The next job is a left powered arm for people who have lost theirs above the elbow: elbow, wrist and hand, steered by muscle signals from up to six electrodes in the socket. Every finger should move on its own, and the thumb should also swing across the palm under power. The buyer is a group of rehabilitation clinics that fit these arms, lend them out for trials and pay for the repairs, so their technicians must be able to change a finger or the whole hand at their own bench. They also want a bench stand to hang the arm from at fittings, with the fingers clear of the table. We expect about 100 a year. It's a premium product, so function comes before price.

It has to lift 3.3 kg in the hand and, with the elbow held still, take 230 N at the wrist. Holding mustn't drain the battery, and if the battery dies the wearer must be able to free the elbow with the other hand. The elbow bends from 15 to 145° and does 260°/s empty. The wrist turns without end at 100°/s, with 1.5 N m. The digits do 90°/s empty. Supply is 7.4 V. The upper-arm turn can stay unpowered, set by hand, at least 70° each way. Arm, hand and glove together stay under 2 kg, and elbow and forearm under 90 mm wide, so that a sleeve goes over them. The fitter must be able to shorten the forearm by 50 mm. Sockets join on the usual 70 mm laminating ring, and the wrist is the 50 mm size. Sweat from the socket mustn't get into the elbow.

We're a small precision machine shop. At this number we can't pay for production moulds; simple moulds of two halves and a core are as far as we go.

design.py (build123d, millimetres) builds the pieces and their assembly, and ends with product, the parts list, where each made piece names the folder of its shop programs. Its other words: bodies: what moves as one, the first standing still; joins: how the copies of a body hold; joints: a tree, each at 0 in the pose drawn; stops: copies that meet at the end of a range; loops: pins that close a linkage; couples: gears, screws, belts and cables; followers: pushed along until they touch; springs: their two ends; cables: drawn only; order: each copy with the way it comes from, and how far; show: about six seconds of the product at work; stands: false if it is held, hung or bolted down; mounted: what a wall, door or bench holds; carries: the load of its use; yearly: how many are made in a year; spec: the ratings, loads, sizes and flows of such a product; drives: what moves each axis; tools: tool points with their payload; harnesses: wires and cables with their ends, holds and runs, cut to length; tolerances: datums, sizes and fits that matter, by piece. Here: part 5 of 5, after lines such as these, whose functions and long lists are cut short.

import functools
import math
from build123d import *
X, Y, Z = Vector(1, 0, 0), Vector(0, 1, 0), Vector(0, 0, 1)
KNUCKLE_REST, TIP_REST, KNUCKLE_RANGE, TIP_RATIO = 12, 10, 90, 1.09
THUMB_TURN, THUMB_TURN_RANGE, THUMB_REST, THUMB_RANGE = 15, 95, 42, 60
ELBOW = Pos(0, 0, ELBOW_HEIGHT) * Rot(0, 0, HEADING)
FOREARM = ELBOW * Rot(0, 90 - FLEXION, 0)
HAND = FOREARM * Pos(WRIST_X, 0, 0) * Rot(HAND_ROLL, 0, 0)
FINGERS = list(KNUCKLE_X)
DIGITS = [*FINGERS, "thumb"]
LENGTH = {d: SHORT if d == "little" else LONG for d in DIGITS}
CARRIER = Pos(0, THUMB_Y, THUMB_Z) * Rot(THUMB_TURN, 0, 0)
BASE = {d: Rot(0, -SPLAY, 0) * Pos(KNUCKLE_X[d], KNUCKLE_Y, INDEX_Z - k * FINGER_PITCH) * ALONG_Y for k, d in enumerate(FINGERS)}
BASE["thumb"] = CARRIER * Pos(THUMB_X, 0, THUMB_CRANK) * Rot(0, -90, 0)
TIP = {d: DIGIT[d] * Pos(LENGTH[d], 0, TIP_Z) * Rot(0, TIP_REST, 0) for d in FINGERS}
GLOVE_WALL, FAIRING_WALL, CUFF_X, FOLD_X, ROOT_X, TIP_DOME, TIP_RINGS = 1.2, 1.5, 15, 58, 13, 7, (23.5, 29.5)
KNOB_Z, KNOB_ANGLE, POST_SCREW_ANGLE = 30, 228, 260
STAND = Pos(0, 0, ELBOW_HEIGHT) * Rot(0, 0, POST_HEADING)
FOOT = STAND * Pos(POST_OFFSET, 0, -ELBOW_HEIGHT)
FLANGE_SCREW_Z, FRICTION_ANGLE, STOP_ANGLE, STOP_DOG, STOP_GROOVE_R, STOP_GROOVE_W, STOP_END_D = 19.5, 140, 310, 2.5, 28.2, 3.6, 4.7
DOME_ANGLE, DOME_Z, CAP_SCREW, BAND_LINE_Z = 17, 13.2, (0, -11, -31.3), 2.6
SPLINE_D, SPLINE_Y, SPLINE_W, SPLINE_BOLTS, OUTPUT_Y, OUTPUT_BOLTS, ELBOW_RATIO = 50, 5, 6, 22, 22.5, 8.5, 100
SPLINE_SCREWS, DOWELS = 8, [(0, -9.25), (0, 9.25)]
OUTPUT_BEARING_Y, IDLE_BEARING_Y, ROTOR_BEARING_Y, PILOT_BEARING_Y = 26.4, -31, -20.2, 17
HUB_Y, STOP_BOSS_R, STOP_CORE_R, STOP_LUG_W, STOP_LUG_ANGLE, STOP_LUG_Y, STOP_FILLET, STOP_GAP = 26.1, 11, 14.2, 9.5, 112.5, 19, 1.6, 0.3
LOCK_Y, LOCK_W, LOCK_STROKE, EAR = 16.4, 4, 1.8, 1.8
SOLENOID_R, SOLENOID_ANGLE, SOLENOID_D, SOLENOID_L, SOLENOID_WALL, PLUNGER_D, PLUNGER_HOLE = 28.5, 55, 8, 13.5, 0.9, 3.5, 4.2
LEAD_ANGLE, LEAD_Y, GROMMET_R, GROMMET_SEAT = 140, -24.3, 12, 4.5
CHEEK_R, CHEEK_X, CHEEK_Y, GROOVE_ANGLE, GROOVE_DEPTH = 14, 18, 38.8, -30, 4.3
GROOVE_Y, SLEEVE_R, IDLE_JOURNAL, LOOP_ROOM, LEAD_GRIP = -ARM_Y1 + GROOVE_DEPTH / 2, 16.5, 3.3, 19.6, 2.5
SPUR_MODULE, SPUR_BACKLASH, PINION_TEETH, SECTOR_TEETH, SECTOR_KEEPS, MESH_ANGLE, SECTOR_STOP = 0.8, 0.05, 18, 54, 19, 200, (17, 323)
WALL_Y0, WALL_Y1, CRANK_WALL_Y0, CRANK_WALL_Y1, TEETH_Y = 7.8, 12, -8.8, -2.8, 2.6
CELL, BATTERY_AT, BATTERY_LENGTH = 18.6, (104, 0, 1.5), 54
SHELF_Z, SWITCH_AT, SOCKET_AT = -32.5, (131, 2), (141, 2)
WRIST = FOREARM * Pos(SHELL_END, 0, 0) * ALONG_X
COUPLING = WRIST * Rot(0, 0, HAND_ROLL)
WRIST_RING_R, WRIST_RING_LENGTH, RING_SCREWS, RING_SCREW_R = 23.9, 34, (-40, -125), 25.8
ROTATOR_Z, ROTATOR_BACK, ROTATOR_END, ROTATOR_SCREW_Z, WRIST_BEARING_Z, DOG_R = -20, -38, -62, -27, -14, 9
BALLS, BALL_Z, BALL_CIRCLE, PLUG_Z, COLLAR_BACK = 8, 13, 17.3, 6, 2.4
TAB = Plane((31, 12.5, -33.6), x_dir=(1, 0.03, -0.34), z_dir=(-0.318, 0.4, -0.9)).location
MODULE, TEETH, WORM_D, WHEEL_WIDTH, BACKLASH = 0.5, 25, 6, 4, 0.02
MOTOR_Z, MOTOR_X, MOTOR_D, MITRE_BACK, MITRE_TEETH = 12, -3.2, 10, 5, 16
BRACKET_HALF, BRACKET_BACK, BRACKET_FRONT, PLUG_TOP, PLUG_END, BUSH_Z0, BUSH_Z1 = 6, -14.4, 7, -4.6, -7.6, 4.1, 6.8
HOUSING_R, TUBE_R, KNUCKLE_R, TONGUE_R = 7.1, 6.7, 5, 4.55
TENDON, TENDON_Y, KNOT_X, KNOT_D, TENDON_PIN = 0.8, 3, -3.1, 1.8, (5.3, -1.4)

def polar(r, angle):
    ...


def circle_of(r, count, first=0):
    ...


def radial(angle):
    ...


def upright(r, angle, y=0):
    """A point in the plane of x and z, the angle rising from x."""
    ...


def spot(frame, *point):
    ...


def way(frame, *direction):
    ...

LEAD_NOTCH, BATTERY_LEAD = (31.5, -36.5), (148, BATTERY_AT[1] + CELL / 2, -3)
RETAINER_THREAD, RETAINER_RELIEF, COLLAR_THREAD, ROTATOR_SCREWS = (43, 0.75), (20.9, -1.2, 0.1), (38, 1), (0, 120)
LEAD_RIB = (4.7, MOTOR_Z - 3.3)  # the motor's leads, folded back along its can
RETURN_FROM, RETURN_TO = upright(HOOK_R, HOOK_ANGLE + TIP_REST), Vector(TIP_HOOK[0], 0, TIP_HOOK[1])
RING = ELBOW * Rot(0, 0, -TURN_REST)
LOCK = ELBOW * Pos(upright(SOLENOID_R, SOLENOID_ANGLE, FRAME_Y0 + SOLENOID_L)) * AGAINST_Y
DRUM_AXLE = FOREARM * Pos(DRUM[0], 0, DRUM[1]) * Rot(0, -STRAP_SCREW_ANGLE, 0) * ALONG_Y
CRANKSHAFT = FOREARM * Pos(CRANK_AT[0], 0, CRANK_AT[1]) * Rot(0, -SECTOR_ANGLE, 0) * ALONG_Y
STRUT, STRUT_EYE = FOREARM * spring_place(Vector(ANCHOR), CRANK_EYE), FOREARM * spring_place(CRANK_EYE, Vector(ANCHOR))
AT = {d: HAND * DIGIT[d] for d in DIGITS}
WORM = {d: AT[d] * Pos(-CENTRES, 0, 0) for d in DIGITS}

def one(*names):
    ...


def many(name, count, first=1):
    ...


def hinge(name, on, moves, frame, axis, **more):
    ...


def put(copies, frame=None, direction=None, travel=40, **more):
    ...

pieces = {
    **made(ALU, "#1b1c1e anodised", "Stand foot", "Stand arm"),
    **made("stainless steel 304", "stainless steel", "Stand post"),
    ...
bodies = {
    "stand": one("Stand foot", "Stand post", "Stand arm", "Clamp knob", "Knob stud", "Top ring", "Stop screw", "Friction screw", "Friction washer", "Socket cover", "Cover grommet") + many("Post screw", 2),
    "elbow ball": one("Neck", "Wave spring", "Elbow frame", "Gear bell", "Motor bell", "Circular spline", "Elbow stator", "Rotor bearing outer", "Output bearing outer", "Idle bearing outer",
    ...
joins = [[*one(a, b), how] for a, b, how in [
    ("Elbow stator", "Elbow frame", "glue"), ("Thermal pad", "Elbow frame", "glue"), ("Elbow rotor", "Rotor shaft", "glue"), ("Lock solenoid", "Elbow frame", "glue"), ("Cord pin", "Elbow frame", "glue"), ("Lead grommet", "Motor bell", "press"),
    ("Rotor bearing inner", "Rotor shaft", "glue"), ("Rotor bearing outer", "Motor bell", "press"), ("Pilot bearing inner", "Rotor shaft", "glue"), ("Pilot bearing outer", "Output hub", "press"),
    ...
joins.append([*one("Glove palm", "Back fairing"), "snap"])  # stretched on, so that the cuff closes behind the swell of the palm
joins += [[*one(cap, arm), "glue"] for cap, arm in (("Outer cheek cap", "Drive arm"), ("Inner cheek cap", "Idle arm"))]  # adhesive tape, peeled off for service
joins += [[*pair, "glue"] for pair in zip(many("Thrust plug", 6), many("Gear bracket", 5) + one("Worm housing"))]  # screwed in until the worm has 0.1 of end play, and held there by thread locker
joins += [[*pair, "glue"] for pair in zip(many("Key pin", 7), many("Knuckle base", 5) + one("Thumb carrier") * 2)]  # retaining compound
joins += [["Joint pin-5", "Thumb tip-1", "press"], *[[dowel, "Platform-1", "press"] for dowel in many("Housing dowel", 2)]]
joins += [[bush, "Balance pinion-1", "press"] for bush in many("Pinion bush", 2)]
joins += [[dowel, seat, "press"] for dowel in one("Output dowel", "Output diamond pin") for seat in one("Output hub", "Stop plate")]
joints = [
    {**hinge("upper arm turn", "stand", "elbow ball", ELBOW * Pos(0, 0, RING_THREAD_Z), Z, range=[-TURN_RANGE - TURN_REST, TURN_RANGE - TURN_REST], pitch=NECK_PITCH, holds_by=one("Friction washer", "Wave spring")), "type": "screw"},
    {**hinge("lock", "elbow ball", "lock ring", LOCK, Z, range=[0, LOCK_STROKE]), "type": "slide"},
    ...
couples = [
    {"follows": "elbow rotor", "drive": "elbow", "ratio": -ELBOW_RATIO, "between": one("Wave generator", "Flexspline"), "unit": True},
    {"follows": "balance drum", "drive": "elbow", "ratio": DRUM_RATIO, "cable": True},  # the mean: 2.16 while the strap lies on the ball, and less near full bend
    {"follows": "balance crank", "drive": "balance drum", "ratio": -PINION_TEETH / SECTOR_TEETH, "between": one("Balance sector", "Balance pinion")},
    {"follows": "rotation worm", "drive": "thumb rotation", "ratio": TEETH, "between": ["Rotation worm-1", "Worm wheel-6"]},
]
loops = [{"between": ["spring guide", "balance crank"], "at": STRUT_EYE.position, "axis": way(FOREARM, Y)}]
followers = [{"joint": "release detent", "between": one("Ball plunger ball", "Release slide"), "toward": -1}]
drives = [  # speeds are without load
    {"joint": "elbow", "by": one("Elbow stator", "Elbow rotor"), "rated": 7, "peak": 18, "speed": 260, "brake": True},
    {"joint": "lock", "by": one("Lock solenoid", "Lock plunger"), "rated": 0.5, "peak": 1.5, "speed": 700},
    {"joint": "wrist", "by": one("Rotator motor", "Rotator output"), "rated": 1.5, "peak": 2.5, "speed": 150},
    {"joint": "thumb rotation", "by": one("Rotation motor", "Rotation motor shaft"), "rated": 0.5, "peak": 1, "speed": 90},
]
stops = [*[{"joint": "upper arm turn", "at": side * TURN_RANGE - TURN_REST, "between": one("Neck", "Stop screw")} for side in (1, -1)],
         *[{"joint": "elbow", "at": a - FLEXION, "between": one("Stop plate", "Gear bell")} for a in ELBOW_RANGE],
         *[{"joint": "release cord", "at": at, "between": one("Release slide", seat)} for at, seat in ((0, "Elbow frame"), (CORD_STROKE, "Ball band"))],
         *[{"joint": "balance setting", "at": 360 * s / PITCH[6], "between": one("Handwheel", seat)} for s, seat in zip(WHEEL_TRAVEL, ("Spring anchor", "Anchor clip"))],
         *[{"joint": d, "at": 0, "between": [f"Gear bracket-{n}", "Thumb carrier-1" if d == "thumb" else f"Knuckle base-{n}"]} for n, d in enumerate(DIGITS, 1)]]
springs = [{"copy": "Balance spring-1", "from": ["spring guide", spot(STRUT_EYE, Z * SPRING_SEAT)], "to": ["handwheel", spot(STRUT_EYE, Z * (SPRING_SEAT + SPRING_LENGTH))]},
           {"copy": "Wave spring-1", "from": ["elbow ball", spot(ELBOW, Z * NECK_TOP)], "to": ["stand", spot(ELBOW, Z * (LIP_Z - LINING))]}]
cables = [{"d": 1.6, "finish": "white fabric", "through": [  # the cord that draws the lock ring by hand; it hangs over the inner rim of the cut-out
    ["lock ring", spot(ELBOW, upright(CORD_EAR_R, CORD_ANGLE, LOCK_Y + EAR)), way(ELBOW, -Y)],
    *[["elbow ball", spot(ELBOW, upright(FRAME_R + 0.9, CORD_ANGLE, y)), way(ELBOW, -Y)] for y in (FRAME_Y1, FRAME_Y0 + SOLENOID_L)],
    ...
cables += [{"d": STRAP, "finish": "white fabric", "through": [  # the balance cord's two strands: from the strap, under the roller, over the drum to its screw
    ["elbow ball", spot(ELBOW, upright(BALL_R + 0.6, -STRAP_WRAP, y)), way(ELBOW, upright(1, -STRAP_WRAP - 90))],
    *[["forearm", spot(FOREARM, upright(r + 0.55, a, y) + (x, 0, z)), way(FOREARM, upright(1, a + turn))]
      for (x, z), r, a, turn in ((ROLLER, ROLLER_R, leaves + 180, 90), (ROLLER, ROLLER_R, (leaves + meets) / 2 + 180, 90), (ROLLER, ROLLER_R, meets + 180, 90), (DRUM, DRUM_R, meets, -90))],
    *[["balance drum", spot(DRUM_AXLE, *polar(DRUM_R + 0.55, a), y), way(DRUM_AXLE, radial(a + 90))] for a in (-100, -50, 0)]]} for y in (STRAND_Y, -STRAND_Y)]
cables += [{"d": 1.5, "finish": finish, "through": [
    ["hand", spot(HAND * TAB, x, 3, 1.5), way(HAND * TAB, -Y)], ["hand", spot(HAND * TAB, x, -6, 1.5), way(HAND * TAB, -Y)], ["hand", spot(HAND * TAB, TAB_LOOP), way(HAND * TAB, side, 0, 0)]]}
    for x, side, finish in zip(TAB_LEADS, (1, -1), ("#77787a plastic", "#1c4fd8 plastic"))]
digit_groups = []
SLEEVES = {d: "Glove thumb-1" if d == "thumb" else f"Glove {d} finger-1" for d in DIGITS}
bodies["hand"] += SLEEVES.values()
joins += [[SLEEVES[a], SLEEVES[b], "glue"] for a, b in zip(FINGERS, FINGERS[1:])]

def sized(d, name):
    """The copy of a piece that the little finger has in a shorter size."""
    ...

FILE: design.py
for n, d in enumerate(DIGITS, 1):
    at, on, thumb = AT[d], "thumb carrier" if d == "thumb" else "hand", d == "thumb"
    case, shaft, shell = (sized(d, name) for name in ("Digit motor", "Digit motor shaft", "Digit housing"))
    sleeve_copy = SLEEVES[d]
    bodies[on] += [f"{name}-{n}" for name in ("Knuckle base", "Worm wheel", "Key pin", "Knuckle spindle")] + (many("Thumb base screw", 2) if thumb else many("Base screw", 2, 2 * n - 1))
    bodies[d] = [f"{name}-{n}" for name in ("Gear bracket", "Worm bush", "Thrust plug", "Joint pin", "Hook pin")] + [case, shell] + one("Thumb tip") * thumb
    bodies[f"{d} worm"], bodies[f"{d} motor"] = [f"Digit worm-{n}", f"Mitre gear-{n}"], [shaft, f"Mitre gear-{n + 5}"]
    joins += [[f"{a}-{n}", f"{b}-{n}", "press"] for a, b in (("Knuckle spindle", "Knuckle base"), ("Worm bush", "Gear bracket"))]
    joins += [[f"Mitre gear-{n}", f"Digit worm-{n}", "glue"], [f"Mitre gear-{n + 5}", shaft, "glue"]]  # the flats drive; retaining compound keeps the gears on
    joins += [[case, f"Gear bracket-{n}", "glue"], [case, shell, "glue"], [f"Joint pin-{n}", shell, "press"], [f"Hook pin-{n}", shell, "glue"]]
    joins += [[sleeve_copy, "Thumb tip-1" if thumb else shell, "press"], [sleeve_copy, "Glove palm-1", "glue"]]  # stretched on, and bonded to the palm
    joints += [hinge(d, on, d, at, Y, range=[0, THUMB_RANGE if thumb else KNUCKLE_RANGE], flexes=sleeve_copy), hinge(f"{d} worm", d, f"{d} worm", WORM[d], Z), hinge(f"{d} motor", d, f"{d} motor", at * Pos(MOTOR_X, 0, MOTOR_Z), X)]
    couples += [{"follows": f"{d} worm", "drive": d, "ratio": TEETH, "between": [f"Digit worm-{n}", f"Worm wheel-{n}"]},
                {"follows": f"{d} motor", "drive": f"{d} worm", "ratio": 1, "between": [f"Mitre gear-{n + 5}", f"Mitre gear-{n}"]}]
    drives.append({"joint": d, "by": [case, shaft], "rated": 0.5, "peak": 1, "speed": 90})
    digit_groups += [
        {"group": f"{d} motor", "steps": [put([case, shaft]), put(f"Mitre gear-{n + 5}", at, -X, 8)]},
        {"group": f"{d} base", "steps": [put(f"Knuckle base-{n}"), put(f"Worm wheel-{n}", HAND * BASE[d], Z, 20), put(f"Key pin-{n}", at, Y, 15)]},
        {"group": d, "steps": [put(f"Gear bracket-{n}"), *[put(f"{name}-{n}", at, -Z, 25) for name in ("Worm bush", "Digit worm", "Thrust plug")], put(f"Mitre gear-{n}", at, Z, 15), put(f"@{d} motor", at, X, 20),
                               put(shell, at, X, 60), put(f"@{d} base", at, [X * 1.6, Vector(1.4, 0, -2), Z * -25]), put(f"Knuckle spindle-{n}", at, -Y, 20),
                               put("Thumb tip" if thumb else f"@{d} tip", at, X, 20), put([f"Joint pin-{n}", f"Hook pin-{n}"], at, Y, 15)]}]
    if thumb:
        continue
    end = HAND * TIP[d]
    bodies[f"{d} tip"] = [f"Finger tip-{n}", f"Tip hook pin-{n}", f"Tendon pin-{n}", f"Return spring-{n}"]
    joins += [[f"Tip hook pin-{n}", f"Finger tip-{n}", "glue"], [f"Tendon pin-{n}", f"Finger tip-{n}", "glue"], [sleeve_copy, f"Finger tip-{n}", "press"]]
    joints.append(hinge(f"{d} tip", d, f"{d} tip", end, Y, range=[0, TIP_RATIO * KNUCKLE_RANGE], flexes=sleeve_copy))
    couples.append({"follows": f"{d} tip", "drive": d, "ratio": TIP_RATIO, "cable": True})  # the mean: the tendon's lever on the tip runs between 3.5 and 5.5
    springs.append({"copy": f"Return spring-{n}", "from": [d, spot(end, RETURN_FROM)], "to": [f"{d} tip", spot(end, RETURN_TO)]})
    cables += [{"d": TENDON, "finish": "white fabric", "through": [  # the tendon's two strands: from their knots over the fixed knuckle, under the housing, and round the tendon pin
        *[["hand", spot(HAND * BASE[d], upright(KNUCKLE_R + TENDON / 2, a, side * TENDON_Y)), way(HAND * BASE[d], upright(1, a - 90))] for a in (180, 135, 90)],
        [d, spot(at, 1, side * TENDON_Y, KNUCKLE_R + TENDON / 2), way(at, X)], [d, spot(at, LENGTH[d] - 7, side, MOTOR_Z - TUBE_R - TENDON / 2), way(at, X)],
        [f"{d} tip", spot(end, TENDON_PIN[0], side / 2, TENDON_PIN[1]), way(end, upright(1, 24))]]} for side in (1, -1)]
    digit_groups.insert(-1, {"group": f"{d} tip", "steps": [put(f"Finger tip-{n}"), put([f"Tendon pin-{n}", f"Tip hook pin-{n}"], end, Y, 15)]})
    digit_groups[-1]["steps"].append(put(f"Return spring-{n}", end, Z, 15))

THUMB = HAND * CARRIER
order = [
    *digit_groups,
    {"group": "thumb unit", "steps": [put("Thumb carrier"), put("Thumb sensor magnet", THUMB, Y, 10), put(many("Key pin", 2, 6), THUMB, -X, 15), put("Worm wheel-6", THUMB, -X, 15), put("@thumb", THUMB, Z),
                                      put(many("Thumb base screw", 2), THUMB, X, 15), put("Thumb fairing", THUMB, -Y, 20), put("Thumb fairing screw", THUMB, -Y, 15)]},
    {"group": "rotation drive", "steps": [put("Worm housing"), *[put(name, HAND, Z, 25) for name in ("Rotation bush", "Rotation worm", "Thrust plug-6")], put(["Rotation motor", "Rotation motor shaft"], HAND, -Z)]},
    {"group": "spindle", "steps": [put("Wrist spindle"), put("Index pin", WRIST, Z, 25)]},
    {"group": "coupling", "steps": [put("Hand coupling"), put("Slip ring bushing", HAND, X)]},
    {"group": "palm frame", "steps": [put("Palm frame"), put("Pivot bush", HAND, -X, 75)]},
    {"group": "glove", "steps": [put("Glove palm"), *[put(SLEEVES[d], HAND * BASE[d], X, 30) for d in DIGITS]]},
    {"group": "hand", "steps": [
        put("Platform"), put("Foot bush", HAND, X, 15), put(many("Housing dowel", 2), HAND, X, 15), put("@rotation drive", HAND, X), put(many("Housing screw", 2), HAND, X), put("@palm frame", HAND, -Y), put(many("Frame screw", 2), HAND, -X, 15),
        put("@thumb unit", HAND, -Y), put("Carrier spigot", HAND, -X, 25), put("Carrier pivot", HAND, X), put(many("Pivot screw", 2), THUMB, Y, 30), put("@coupling", HAND, -X, 20), put(many("Coupling screw", 3), HAND, -X),
        *[step for n, d in enumerate(FINGERS, 1) for step in (put(f"@{d}", HAND, Y), put(many("Base screw", 2, 2 * n - 1), HAND, -Y, 15))],
        put("Hand board", HAND, Y), put(many("Hand board screw", 2), HAND, Y, 25), put("Back fairing", HAND, Y), put(many("Back fairing screw", 2), HAND, Y, 30),
        put("Palm fairing", HAND, -Y), put(many("Palm fairing screw", 2), HAND, -Y, 15), put("@glove", HAND, X, 200),
        put("Lead tab", HAND * TAB, Z, 15), put("Tab screw", HAND * TAB, Z, 15), put("@spindle", WRIST, -Z, 25),
        *[put(f"Coupling ball-{n}", COUPLING, Vector(x, y, 0), 10) for n, (x, y) in enumerate(circle_of(1, BALLS), 1)], put("Lock collar", WRIST, -Z)]},
    {"group": "rotator", "steps": [put(["Rotator motor", "Rotator output"]), put("Slip ring pin", WRIST, Z, 55), put("Controller cap", WRIST, -Z, 20), put("Wrist board", WRIST, -Z, 10), put(many("Wrist board screw", 2), WRIST, -Z, 10)]},
    {"group": "wrist", "steps": [
        put("Wrist ring"), put(["Wrist bearing inner", "Wrist bearing balls", "Wrist bearing outer"], WRIST, Z, 20), put("Bearing retainer", WRIST, Z, 10), put("@hand", WRIST, Z, 25), put("Spindle circlip", WRIST, -Z, 25),
        put("@rotator", WRIST, -Z, 60), *[put(f"Rotator screw-{n}", WRIST, radial(a), 10) for n, a in enumerate(ROTATOR_SCREWS, 1)]]},
    {"group": "drum", "steps": [put("Balance pinion"), put("Pinion bush-1", FOREARM, -Y, 10), put("Pinion bush-2", FOREARM, Y, 10), put("Balance drum", FOREARM, -Y, 10), put("Drum screw", DRUM_AXLE, X, 15)]},
    {"group": "guide", "steps": [put("Spring guide"), put("Eye bush", FOREARM, -Y, 15)]},
    {"group": "strut", "steps": [put("Spring anchor"), put("Handwheel", STRUT, Z, 55), put(["Thrust bearing seat", "Thrust bearing race"], STRUT, Z, 55), put("Anchor clip", STRUT, -X, 20),
                                 put("Balance spring", STRUT, Z, 50), put("@guide", STRUT, Z, 45)]},  # a vice holds it short until both its pins are in

    {"group": "carrier", "steps": [
        put("Forearm carrier"), put(["Crank bearing inner", "Crank bearing outer"], FOREARM, -Y), put(["Crank tail bearing inner", "Crank tail bearing outer"], FOREARM, Y),
        put("Strap roller", FOREARM, -Z, 15), put("Roller pin", FOREARM, -Y), put("Balance sector", FOREARM, -Z, 50), put("Balance crank", FOREARM, -Y), put("Sector pin", CRANKSHAFT, -Y), put("Sector screw", FOREARM, -Y, 25),
        put("@drum", FOREARM, [upright(2.5, MESH_ANGLE), Z * -40]), put("Drum axle", FOREARM, -Y),
        *[put(name, FOREARM, -Y, 25) for name in ("@strut", "Anchor pin", "Anchor collar", "Crank pin")],
        put("Angle encoder magnet", FOREARM, Y, 20), put("Battery", FOREARM, X, 70), put(["Power switch", "Charging socket"], FOREARM, -Z, 15), put("Main board", FOREARM, Y), put(many("Main board screw", 3), FOREARM, Y, 20)]},
    {"group": "rotor", "steps": [put("Rotor shaft"), put("Elbow rotor", ELBOW, Y, 45), put("Wave generator", ELBOW, Y), put("Generator screw", ELBOW, X, 20)]},
    {"group": "motor bell", "steps": [put("Motor bell"), put(["Rotor bearing inner", "Rotor bearing outer"], ELBOW, Y, 10), put("Lead grommet", ELBOW, upright(1, LEAD_ANGLE), 15)]},
    {"group": "idle arm", "steps": [put("Idle arm"), put(["Idle bearing inner", "Idle bearing outer"], ELBOW, Y, 10)]},
    {"group": "hub", "steps": [put("Output hub"), put(["Output bearing inner", "Output bearing outer"], ELBOW, -Y, 20), put(["Pilot bearing inner", "Pilot bearing outer"], ELBOW, -Y, 20)]},
    {"group": "output", "steps": [put("Stop plate"), put("Gear bell", ELBOW, upright(1, -STOP_LUG_ANGLE), 55), put("@hub", ELBOW, Y, 20),  # the plate passes through the bell's windows
                                  put(["Output dowel", "Output diamond pin"], ELBOW, Y, 25), put("Flexspline", ELBOW, -Y), put("Clamp ring", ELBOW, -Y)]},
    {"group": "band", "steps": [put("Ball band"), put("Release slide", ELBOW, -X, 12), put(["Ball plunger body", "Ball plunger ball"], ELBOW, -Z, 15)]},
    {"group": "top ring", "steps": [put("Top ring"), put("Friction washer", RING, -Z, 20), put("Socket cover", RING, Z, 10), put("Cover grommet", RING, Z, 10)]},
    {"group": "stand", "steps": [put("Stand foot"), put("Stand post", STAND, Z, 50), put("Post screw-1", FOOT, X, 15), put("Stand arm", STAND, Z), put("Post screw-2", STAND, radial(POST_SCREW_ANGLE), 15)]},
    put("Elbow frame"), put("Cord pin", ELBOW, Z, 25), put("Elbow stator", ELBOW, -Y, 25), put(["Lock solenoid", "Lock plunger"], ELBOW, -Y), put("@motor bell", ELBOW, -Y, 15), put(many("Bell screw", 3), ELBOW, -Y, 25), put("@rotor", ELBOW, Y), put("Circular spline", ELBOW, Y, 30),
    put("@output", ELBOW, Y, 30), put(many("Spline screw", SPLINE_SCREWS), ELBOW, Y, 45), put("Lock ring", ELBOW, Y, 25), put("Lock screw", ELBOW, Y, 25),  # the keys centre the ring before its screw is tightened
    put("Thermal pad", ELBOW, Z, 10), put("Elbow board", ELBOW, Z, 10),  # wired while it is open on all sides
    put("@band", ELBOW, Z), put("Band screw", ELBOW, -X, 10), put("Neck", ELBOW, Z, 30), put(many("Neck screw", 4), ELBOW, -Z, 45), put("Dome screw", ELBOW, radial(DOME_ANGLE), 10),
    put("Connector cup", ELBOW, Z, 15), put(many("Cup screw", 2), ELBOW, Z, 15), put("Ball cap", ELBOW, -Z), put("Ball cap screw", ELBOW, -Z, 15),
    put("Drive arm", ELBOW, Y, 15), put(many("Output screw", 6), ELBOW, Y, 30), put("@idle arm", ELBOW, -Y, 15),
    put("Lead sleeve", ELBOW, -Y, 10), put("@carrier", FOREARM, -Z, 70), put(many("Wing screw", 2), FOREARM, -Z, 30),
    put("Balance strap", in_place="threaded"), put("Strap clamp", ELBOW, X, 12), put("Clamp screw", ELBOW, X, 15),
    put("Outer cheek cap", ELBOW, Y, 10), put("Inner cheek cap", ELBOW, -Y, 10), put("Forearm shell", FOREARM, X, 200), put(many("Shell screw", 2), FOREARM, -Z, 30),
    put("@wrist", FOREARM, X, 80),
    *[put(f"Wrist ring screw-{n}", WRIST, radial(a), 10) for n, a in enumerate(RING_SCREWS, 1)], put("Belly cover", FOREARM, -Z, 30), put(many("Belly screw", 2), FOREARM, -Z, 15), put("Scale label", FOREARM, Z, 10),
    put("Wave spring", ELBOW, Z, 15), put("@top ring", ELBOW, Z, 25), put("Stop screw", RING, radial(STOP_ANGLE), 10), put("Friction screw", RING, radial(FRICTION_ANGLE), 10),
    put("@stand", STAND, Z, 25), put(["Clamp knob", "Knob stud"], STAND, radial(KNOB_ANGLE), 20),
]
# ---- Electrics
# +7V4: battery, through a slow 8 A fuse and the switch Q1 on the main board, whose controller shares those 8 A among the drives. The power switch works Q1's gate, and so stops every drive.
# Elbow rail: +7V4 behind a slow 6.3 A fuse; the bridge draws 6.3 A at most, so the elbow slows as its load grows: 220 degrees a second at 7 N m, 80 with the full payload, 30 at 18 N m.
# Wrist rail: +7V4 behind a slow 4 A fuse; the rotator draws 1.1 A at 1.6 N m, and the controller leaves the hand 2.9 A meanwhile; the digits are tightened in turn, three at a time. +3V3: a regulator on each board, 0.1 A.
# Charging inlet: 9 V, through a fuse and a diode to the BQ2057W and Q2 on the main board: 0.46 A, then 8.4 V, ended by the current or the pack's thermistor. The 6 V motors and the solenoid are pulsed.
# The four boards talk by CAN, in the harnesses Elbow bus, Wrist bus, Rotator and Hand bus; the slip ring lies between the last two.
# Elbow motor: MOSFET bridge on the elbow board, harness Elbow phases; 6.5 A at rated torque, 17 A at peak, for the second of a lift; the lock holds. Its Hall sensors: elbow board J2, harness Elbow Hall sensors.
# Lock solenoid, the elbow's brake: the resettable fuse F1 and Q1 on the elbow board, harness Lock; 1.7 A for the 30 ms of pull-in, then pulsed to 0.3 A to hold.
# Electrodes: elbow board J5 to J10; their leads belong to the wearer's socket.
# Elbow angle: MT6701 on the main board, over the crank's magnet. Thumb angle: DRV5055 on the hand board, beside the carrier's magnet.
# Rotator: DRV8837 on the wrist board, harness Rotator. Five digits and thumb rotation: a DRV8837 and a shunt each on the hand board, by the motors' own leads; 0.55 A, 1.1 A at peak.
# Every DRV8837 sleeps on a pulled-down WAKE line until its controller runs. All four boards are varnished, with their sockets masked.

BUS = [("+7V4", "red"), ("GND", "black"), ("CANH", "yellow"), ("CANL", "green")]


def socket(board, ref, **more):
    return {"board": f"{board} board-1", "ref": ref, **more}


def leads(on, frame, at, out, row, pitch, by="lead"):
    return {"on": on, "by": by, "at": spot(frame, at), "out": way(frame, out), "row": way(frame, row), "pitch": pitch}


def dab(on, frame, at, along):
    return {"by": "glue", "on": on, "at": spot(frame, at), "along": way(frame, along).normalized()}


def past(frame, *points):
    return [spot(frame, point) for point in points]


def harness(name, after, start, end, run, wires, cover=None, **holds):
    """Joins pin 1 to pin 1, and so on; wires are (net, size and colour, amps)."""
    return {"name": name, "after": after, "ends": {"a": start, "b": end}, "holds": holds, "runs": [{"via": ["a", *run, "b"], **({"cover": cover} if cover else {})}],
            "wires": [[net, f"a.{pin}", f"b.{pin}", size, amps] for pin, (net, size, amps) in enumerate(wires, 1)]}


def bus(size, amps, plus="+7V4", signal=26, kind="silicone"):
    return [(plus if pin == 0 else net, f"AWG{size if pin < 2 else signal} {kind} {colour}", amps if pin < 2 else 0.05) for pin, (net, colour) in enumerate(BUS)]


def motor_pair(net, size=32, amps=0.55):
    return [(f"{net}A", f"AWG{size} silicone red", amps), (f"{net}B", f"AWG{size} silicone black", amps)]


DOWN = way(ELBOW, -Z)
MICRO_FIT = {18: 8.5, 20: 7}  # amps a contact by wire gauge, with two contacts loaded
harnesses = [
    harness("Elbow phases", "Elbow board-1", leads("Elbow stator-1", ELBOW, upright(16.3, 60, -17.6), -Y, upright(1, -30), 1.5), socket("Elbow", "J3", out=DOWN), [18],
            [(f"PHASE_{phase}", f"AWG20 PTFE {colour}", 6.5) for phase, colour in zip("VWU", ("orange", "blue", "brown"))]),
    harness("Elbow Hall sensors", "Elbow board-1", leads("Elbow stator-1", ELBOW, upright(16, 114, -19.2), -Y, upright(1, 24), 0.9), socket("Elbow", "J2", out=DOWN), [18],
            [(net, f"AWG32 silicone {colour}", 0.02) for net, colour in (("+3V3", "red"), ("GND", "black"), ("HALL_U", "white"), ("HALL_V", "grey"), ("HALL_W", "violet"))]),
    harness("Lock", "Elbow board-1", leads("Lock solenoid-1", LOCK, (*polar(3.1, 170), SOLENOID_L), Z, radial(80), 1), socket("Elbow", "J4", out=DOWN), [23], [("LOCK_7V4", "AWG30 silicone red", 0.3), ("LOCK", "AWG30 silicone blue", 0.3)]),
    harness("Elbow bus", "@carrier", socket("Elbow", "J1", out=DOWN, after="Elbow board-1"), socket("Main", "J2", fitted_in_place=True, amps=MICRO_FIT[20]),
            [24, "bell", 70, *past(ELBOW, *[upright(4.5 + 0.4 * k, LEAD_ANGLE + 60 * k, -24.6 - 1.4 * k) for k in range(1, 9)]), "groove", 90, *past(FOREARM, (27, -33, -16), (LEAD_NOTCH[0], -20, -31), (LEAD_NOTCH[0], -8, LEAD_NOTCH[1]), (LEAD_NOTCH[0], 10, LEAD_NOTCH[1])), "wall", 46],
            bus(20, 6.3, "+7V4>ELBOW_7V4", 30, "PTFE flex"), bell={"by": "Lead grommet-1", "at": spot(ELBOW, upright(GROMMET_R, LEAD_ANGLE, LEAD_Y)), "along": way(ELBOW, upright(-1, LEAD_ANGLE, -0.1)), "after": "Bell screw-3"},
            groove={"by": "Lead sleeve-1", "at": spot(FOREARM, upright(SLEEVE_R, GROOVE_ANGLE, GROOVE_Y)), "along": way(FOREARM, upright(1, GROOVE_ANGLE))},
            wall=dab("Forearm carrier-1", FOREARM, (45, WALL_Y1 + 1.4, -29), (1, 0, 0.5))),
    harness("Battery", "Main board screw-3", leads("Battery-1", FOREARM, BATTERY_LEAD, Y, X, 2.2), socket("Main", "J1", out=way(FOREARM, X), amps=MICRO_FIT[18]), [36],
            [("BATTERY", "AWG18 silicone red", 8), ("NTC", "AWG28 silicone white", 0.01), ("GND", "AWG18 silicone black", 8)]),
    {"name": "Panel", "after": "Main board screw-3",
     "ends": {"board": socket("Main", "J4"), "switch": leads("Power switch-1", FOREARM, (*SWITCH_AT, SHELF_Z + 6.5), Y, X, 2.5, "solder"), "inlet": leads("Charging socket-1", FOREARM, (*SOCKET_AT, SHELF_Z + 6.5), Y, X, 2.5, "solder")},
     "holds": {"fork": dab("Forearm carrier-1", FOREARM, (136, BATTERY_AT[1] + CELL / 2 + 3, -9), -Z)},
     "runs": [["board", 33, "fork"], ["fork", 23, "switch"], ["fork", 23, "inlet"]],
     "wires": [["ON", "board.1", "switch.1", "AWG30 silicone white", 0.01], ["GND", "board.2", "switch.2", "AWG30 silicone black", 0.01],
               ["CHARGE", "board.3", "inlet.1", "AWG30 silicone red", 0.5], ["GND", "board.4", "inlet.2", "AWG30 silicone black", 0.5]]},
    harness("Wrist bus", "Main board screw-3", socket("Main", "J3", out=way(FOREARM, X)), socket("Wrist", "J1", keyed="wired pin to pin, so either way round"),
            [46, "cradle", 190, *past(FOREARM, *[(176 + 3 * k, *polar(15, -45 * k)) for k in range(1, 13)])], bus(22, 4, "WRIST_7V4>+7V4"), "twisted",  # a service loop: the plug comes 55 mm out of the shell
            cradle=dab("Forearm carrier-1", FOREARM, (155, BATTERY_AT[1] + CELL / 2 + 3.6, -10), X)),
    {"name": "Rotator", "after": "Slip ring pin-1",
     "ends": {"board": socket("Wrist", "J2", fitted_in_place=True, after="Wrist board screw-2"), "ring": leads("Slip ring pin-1", WRIST, Z * ROTATOR_END, -Z, Y, 0.9, "solder"),
              "motor": leads("Rotator motor-1", WRIST, (-3, 0, ROTATOR_END), -Z, Y, 1.2, "solder")},
     "holds": {}, "runs": [["ring", 39, "board"], ["motor", 36, "board"]],
     "wires": [[net, f"ring.{pin}", f"board.{pin}", size, amps] for pin, (net, size, amps) in enumerate(bus(22, 3.3), 1)]
     + [[net, f"motor.{pin}", f"board.{pin + 4}", size, amps] for pin, (net, size, amps) in enumerate(motor_pair("MOTOR_", 26, 1.1), 1)]},
    harness("Hand bus", "Hand board screw-2", leads("Slip ring bushing-1", HAND, (13.5, 0, 0), X, Z, 2), socket("Hand", "J1", out=way(HAND, -X), fitted_in_place=True),
            [66, *past(HAND, (30, 9, -6), (38, 11, -7), (50, 13, -15))], bus(22, 3.3), "twisted"),
    harness("Thumb rotation", "Hand board screw-2", leads("Rotation motor-1", HAND, (52.4, 9.3, 12), Y, Z, 1), socket("Hand", "J7", keyed="by lead length"), [20], motor_pair("M6")),
]
for n, (d, length) in enumerate(zip(DIGITS, (45, 48, 48, 61, 70)), 1):  # each pair lies along its gear bracket's cheek, past the knuckle's axis
    run = [length, *past(AT[d], (4, BRACKET_HALF + 0.9, 5), (-12, BRACKET_HALF + 1.2, 0)), *past(HAND, (66, -1.5, 18), (54, -1.5, 21.5)) * (d == "thumb")]
    harnesses.append(harness(f"{d.title()} motor", "Hand board screw-2", leads(sized(d, "Digit motor"), AT[d], (ROOT_X + 1, *LEAD_RIB), -X, (0, 0.57, 0.82), 0.8),
                             socket("Hand", f"J{n + 1}", keyed="by lead length", fitted_in_place=True), run, motor_pair(f"M{n}")))


product = {
    "name": "Myoelectric prosthetic arm with hand, on its fitting stand",
    "yearly": 100,
    "pieces": pieces, "bodies": bodies, "joins": joins, "joints": joints, "couples": couples, "drives": drives, "springs": springs,
    "stops": stops, "loops": loops, "followers": followers,
    "cables": cables, "harnesses": harnesses, "order": order,
    "tools": [{"on": "Glove palm-1", "at": spot(HAND, 100, -23, -5), "payload_kg": 3.3}],  # with the hand itself, the 50 N at the wrist that this elbow lifts
    "show": [{"move": {"lock": LOCK_STROKE}, "seconds": 0.2},
             {"move": {"elbow": -45, "wrist": 60, "thumb rotation": 65, "upper arm turn": -20}, "seconds": 1.4},
             {"move": {"index": 36, "middle": 42, "ring": 60, "little": 66, "thumb": 12}, "seconds": 1},
             {"move": {"elbow": 14, "wrist": -60, "upper arm turn": 0}, "seconds": 1.6},
             {"move": {d: 0 for d in DIGITS}, "seconds": 0.9},
             {"move": {"elbow": 0, "wrist": 0, "thumb rotation": 0}, "seconds": 1},
             {"move": {"lock": 0}, "seconds": 0.2}],
    "carries": [{"on": ["Wrist ring-1"], "newtons": 230}],  # with the elbow locked
    "spec": {"grams": 3240, "volts": 7.4},  # arm, hand and glove 1,760 g; the stand's 1,480 g is an estimate
    "tolerances": {"Output hub": {"general": "ISO 2768-mK", "datums": [(11.5, 0, HUB_Y), (12.5, 0, OUTPUT_BEARING_Y + 2)],
                                  "features": [{"at": (x, y, OUTPUT_BEARING_Y + 2), "size": "H7", "position": 0.02} for x, y in DOWELS]},
                   "Stop plate": {"general": "ISO 2768-mK", "datums": [(6.2, 0, HUB_Y), (5.5, 0, OUTPUT_Y + 2)],
                                  "features": [{"at": (x, y, OUTPUT_Y + 2), "size": "H7", "position": 0.02} for x, y in DOWELS]}},
    "stands": False, "mounted": ["Stand foot-1"],
}
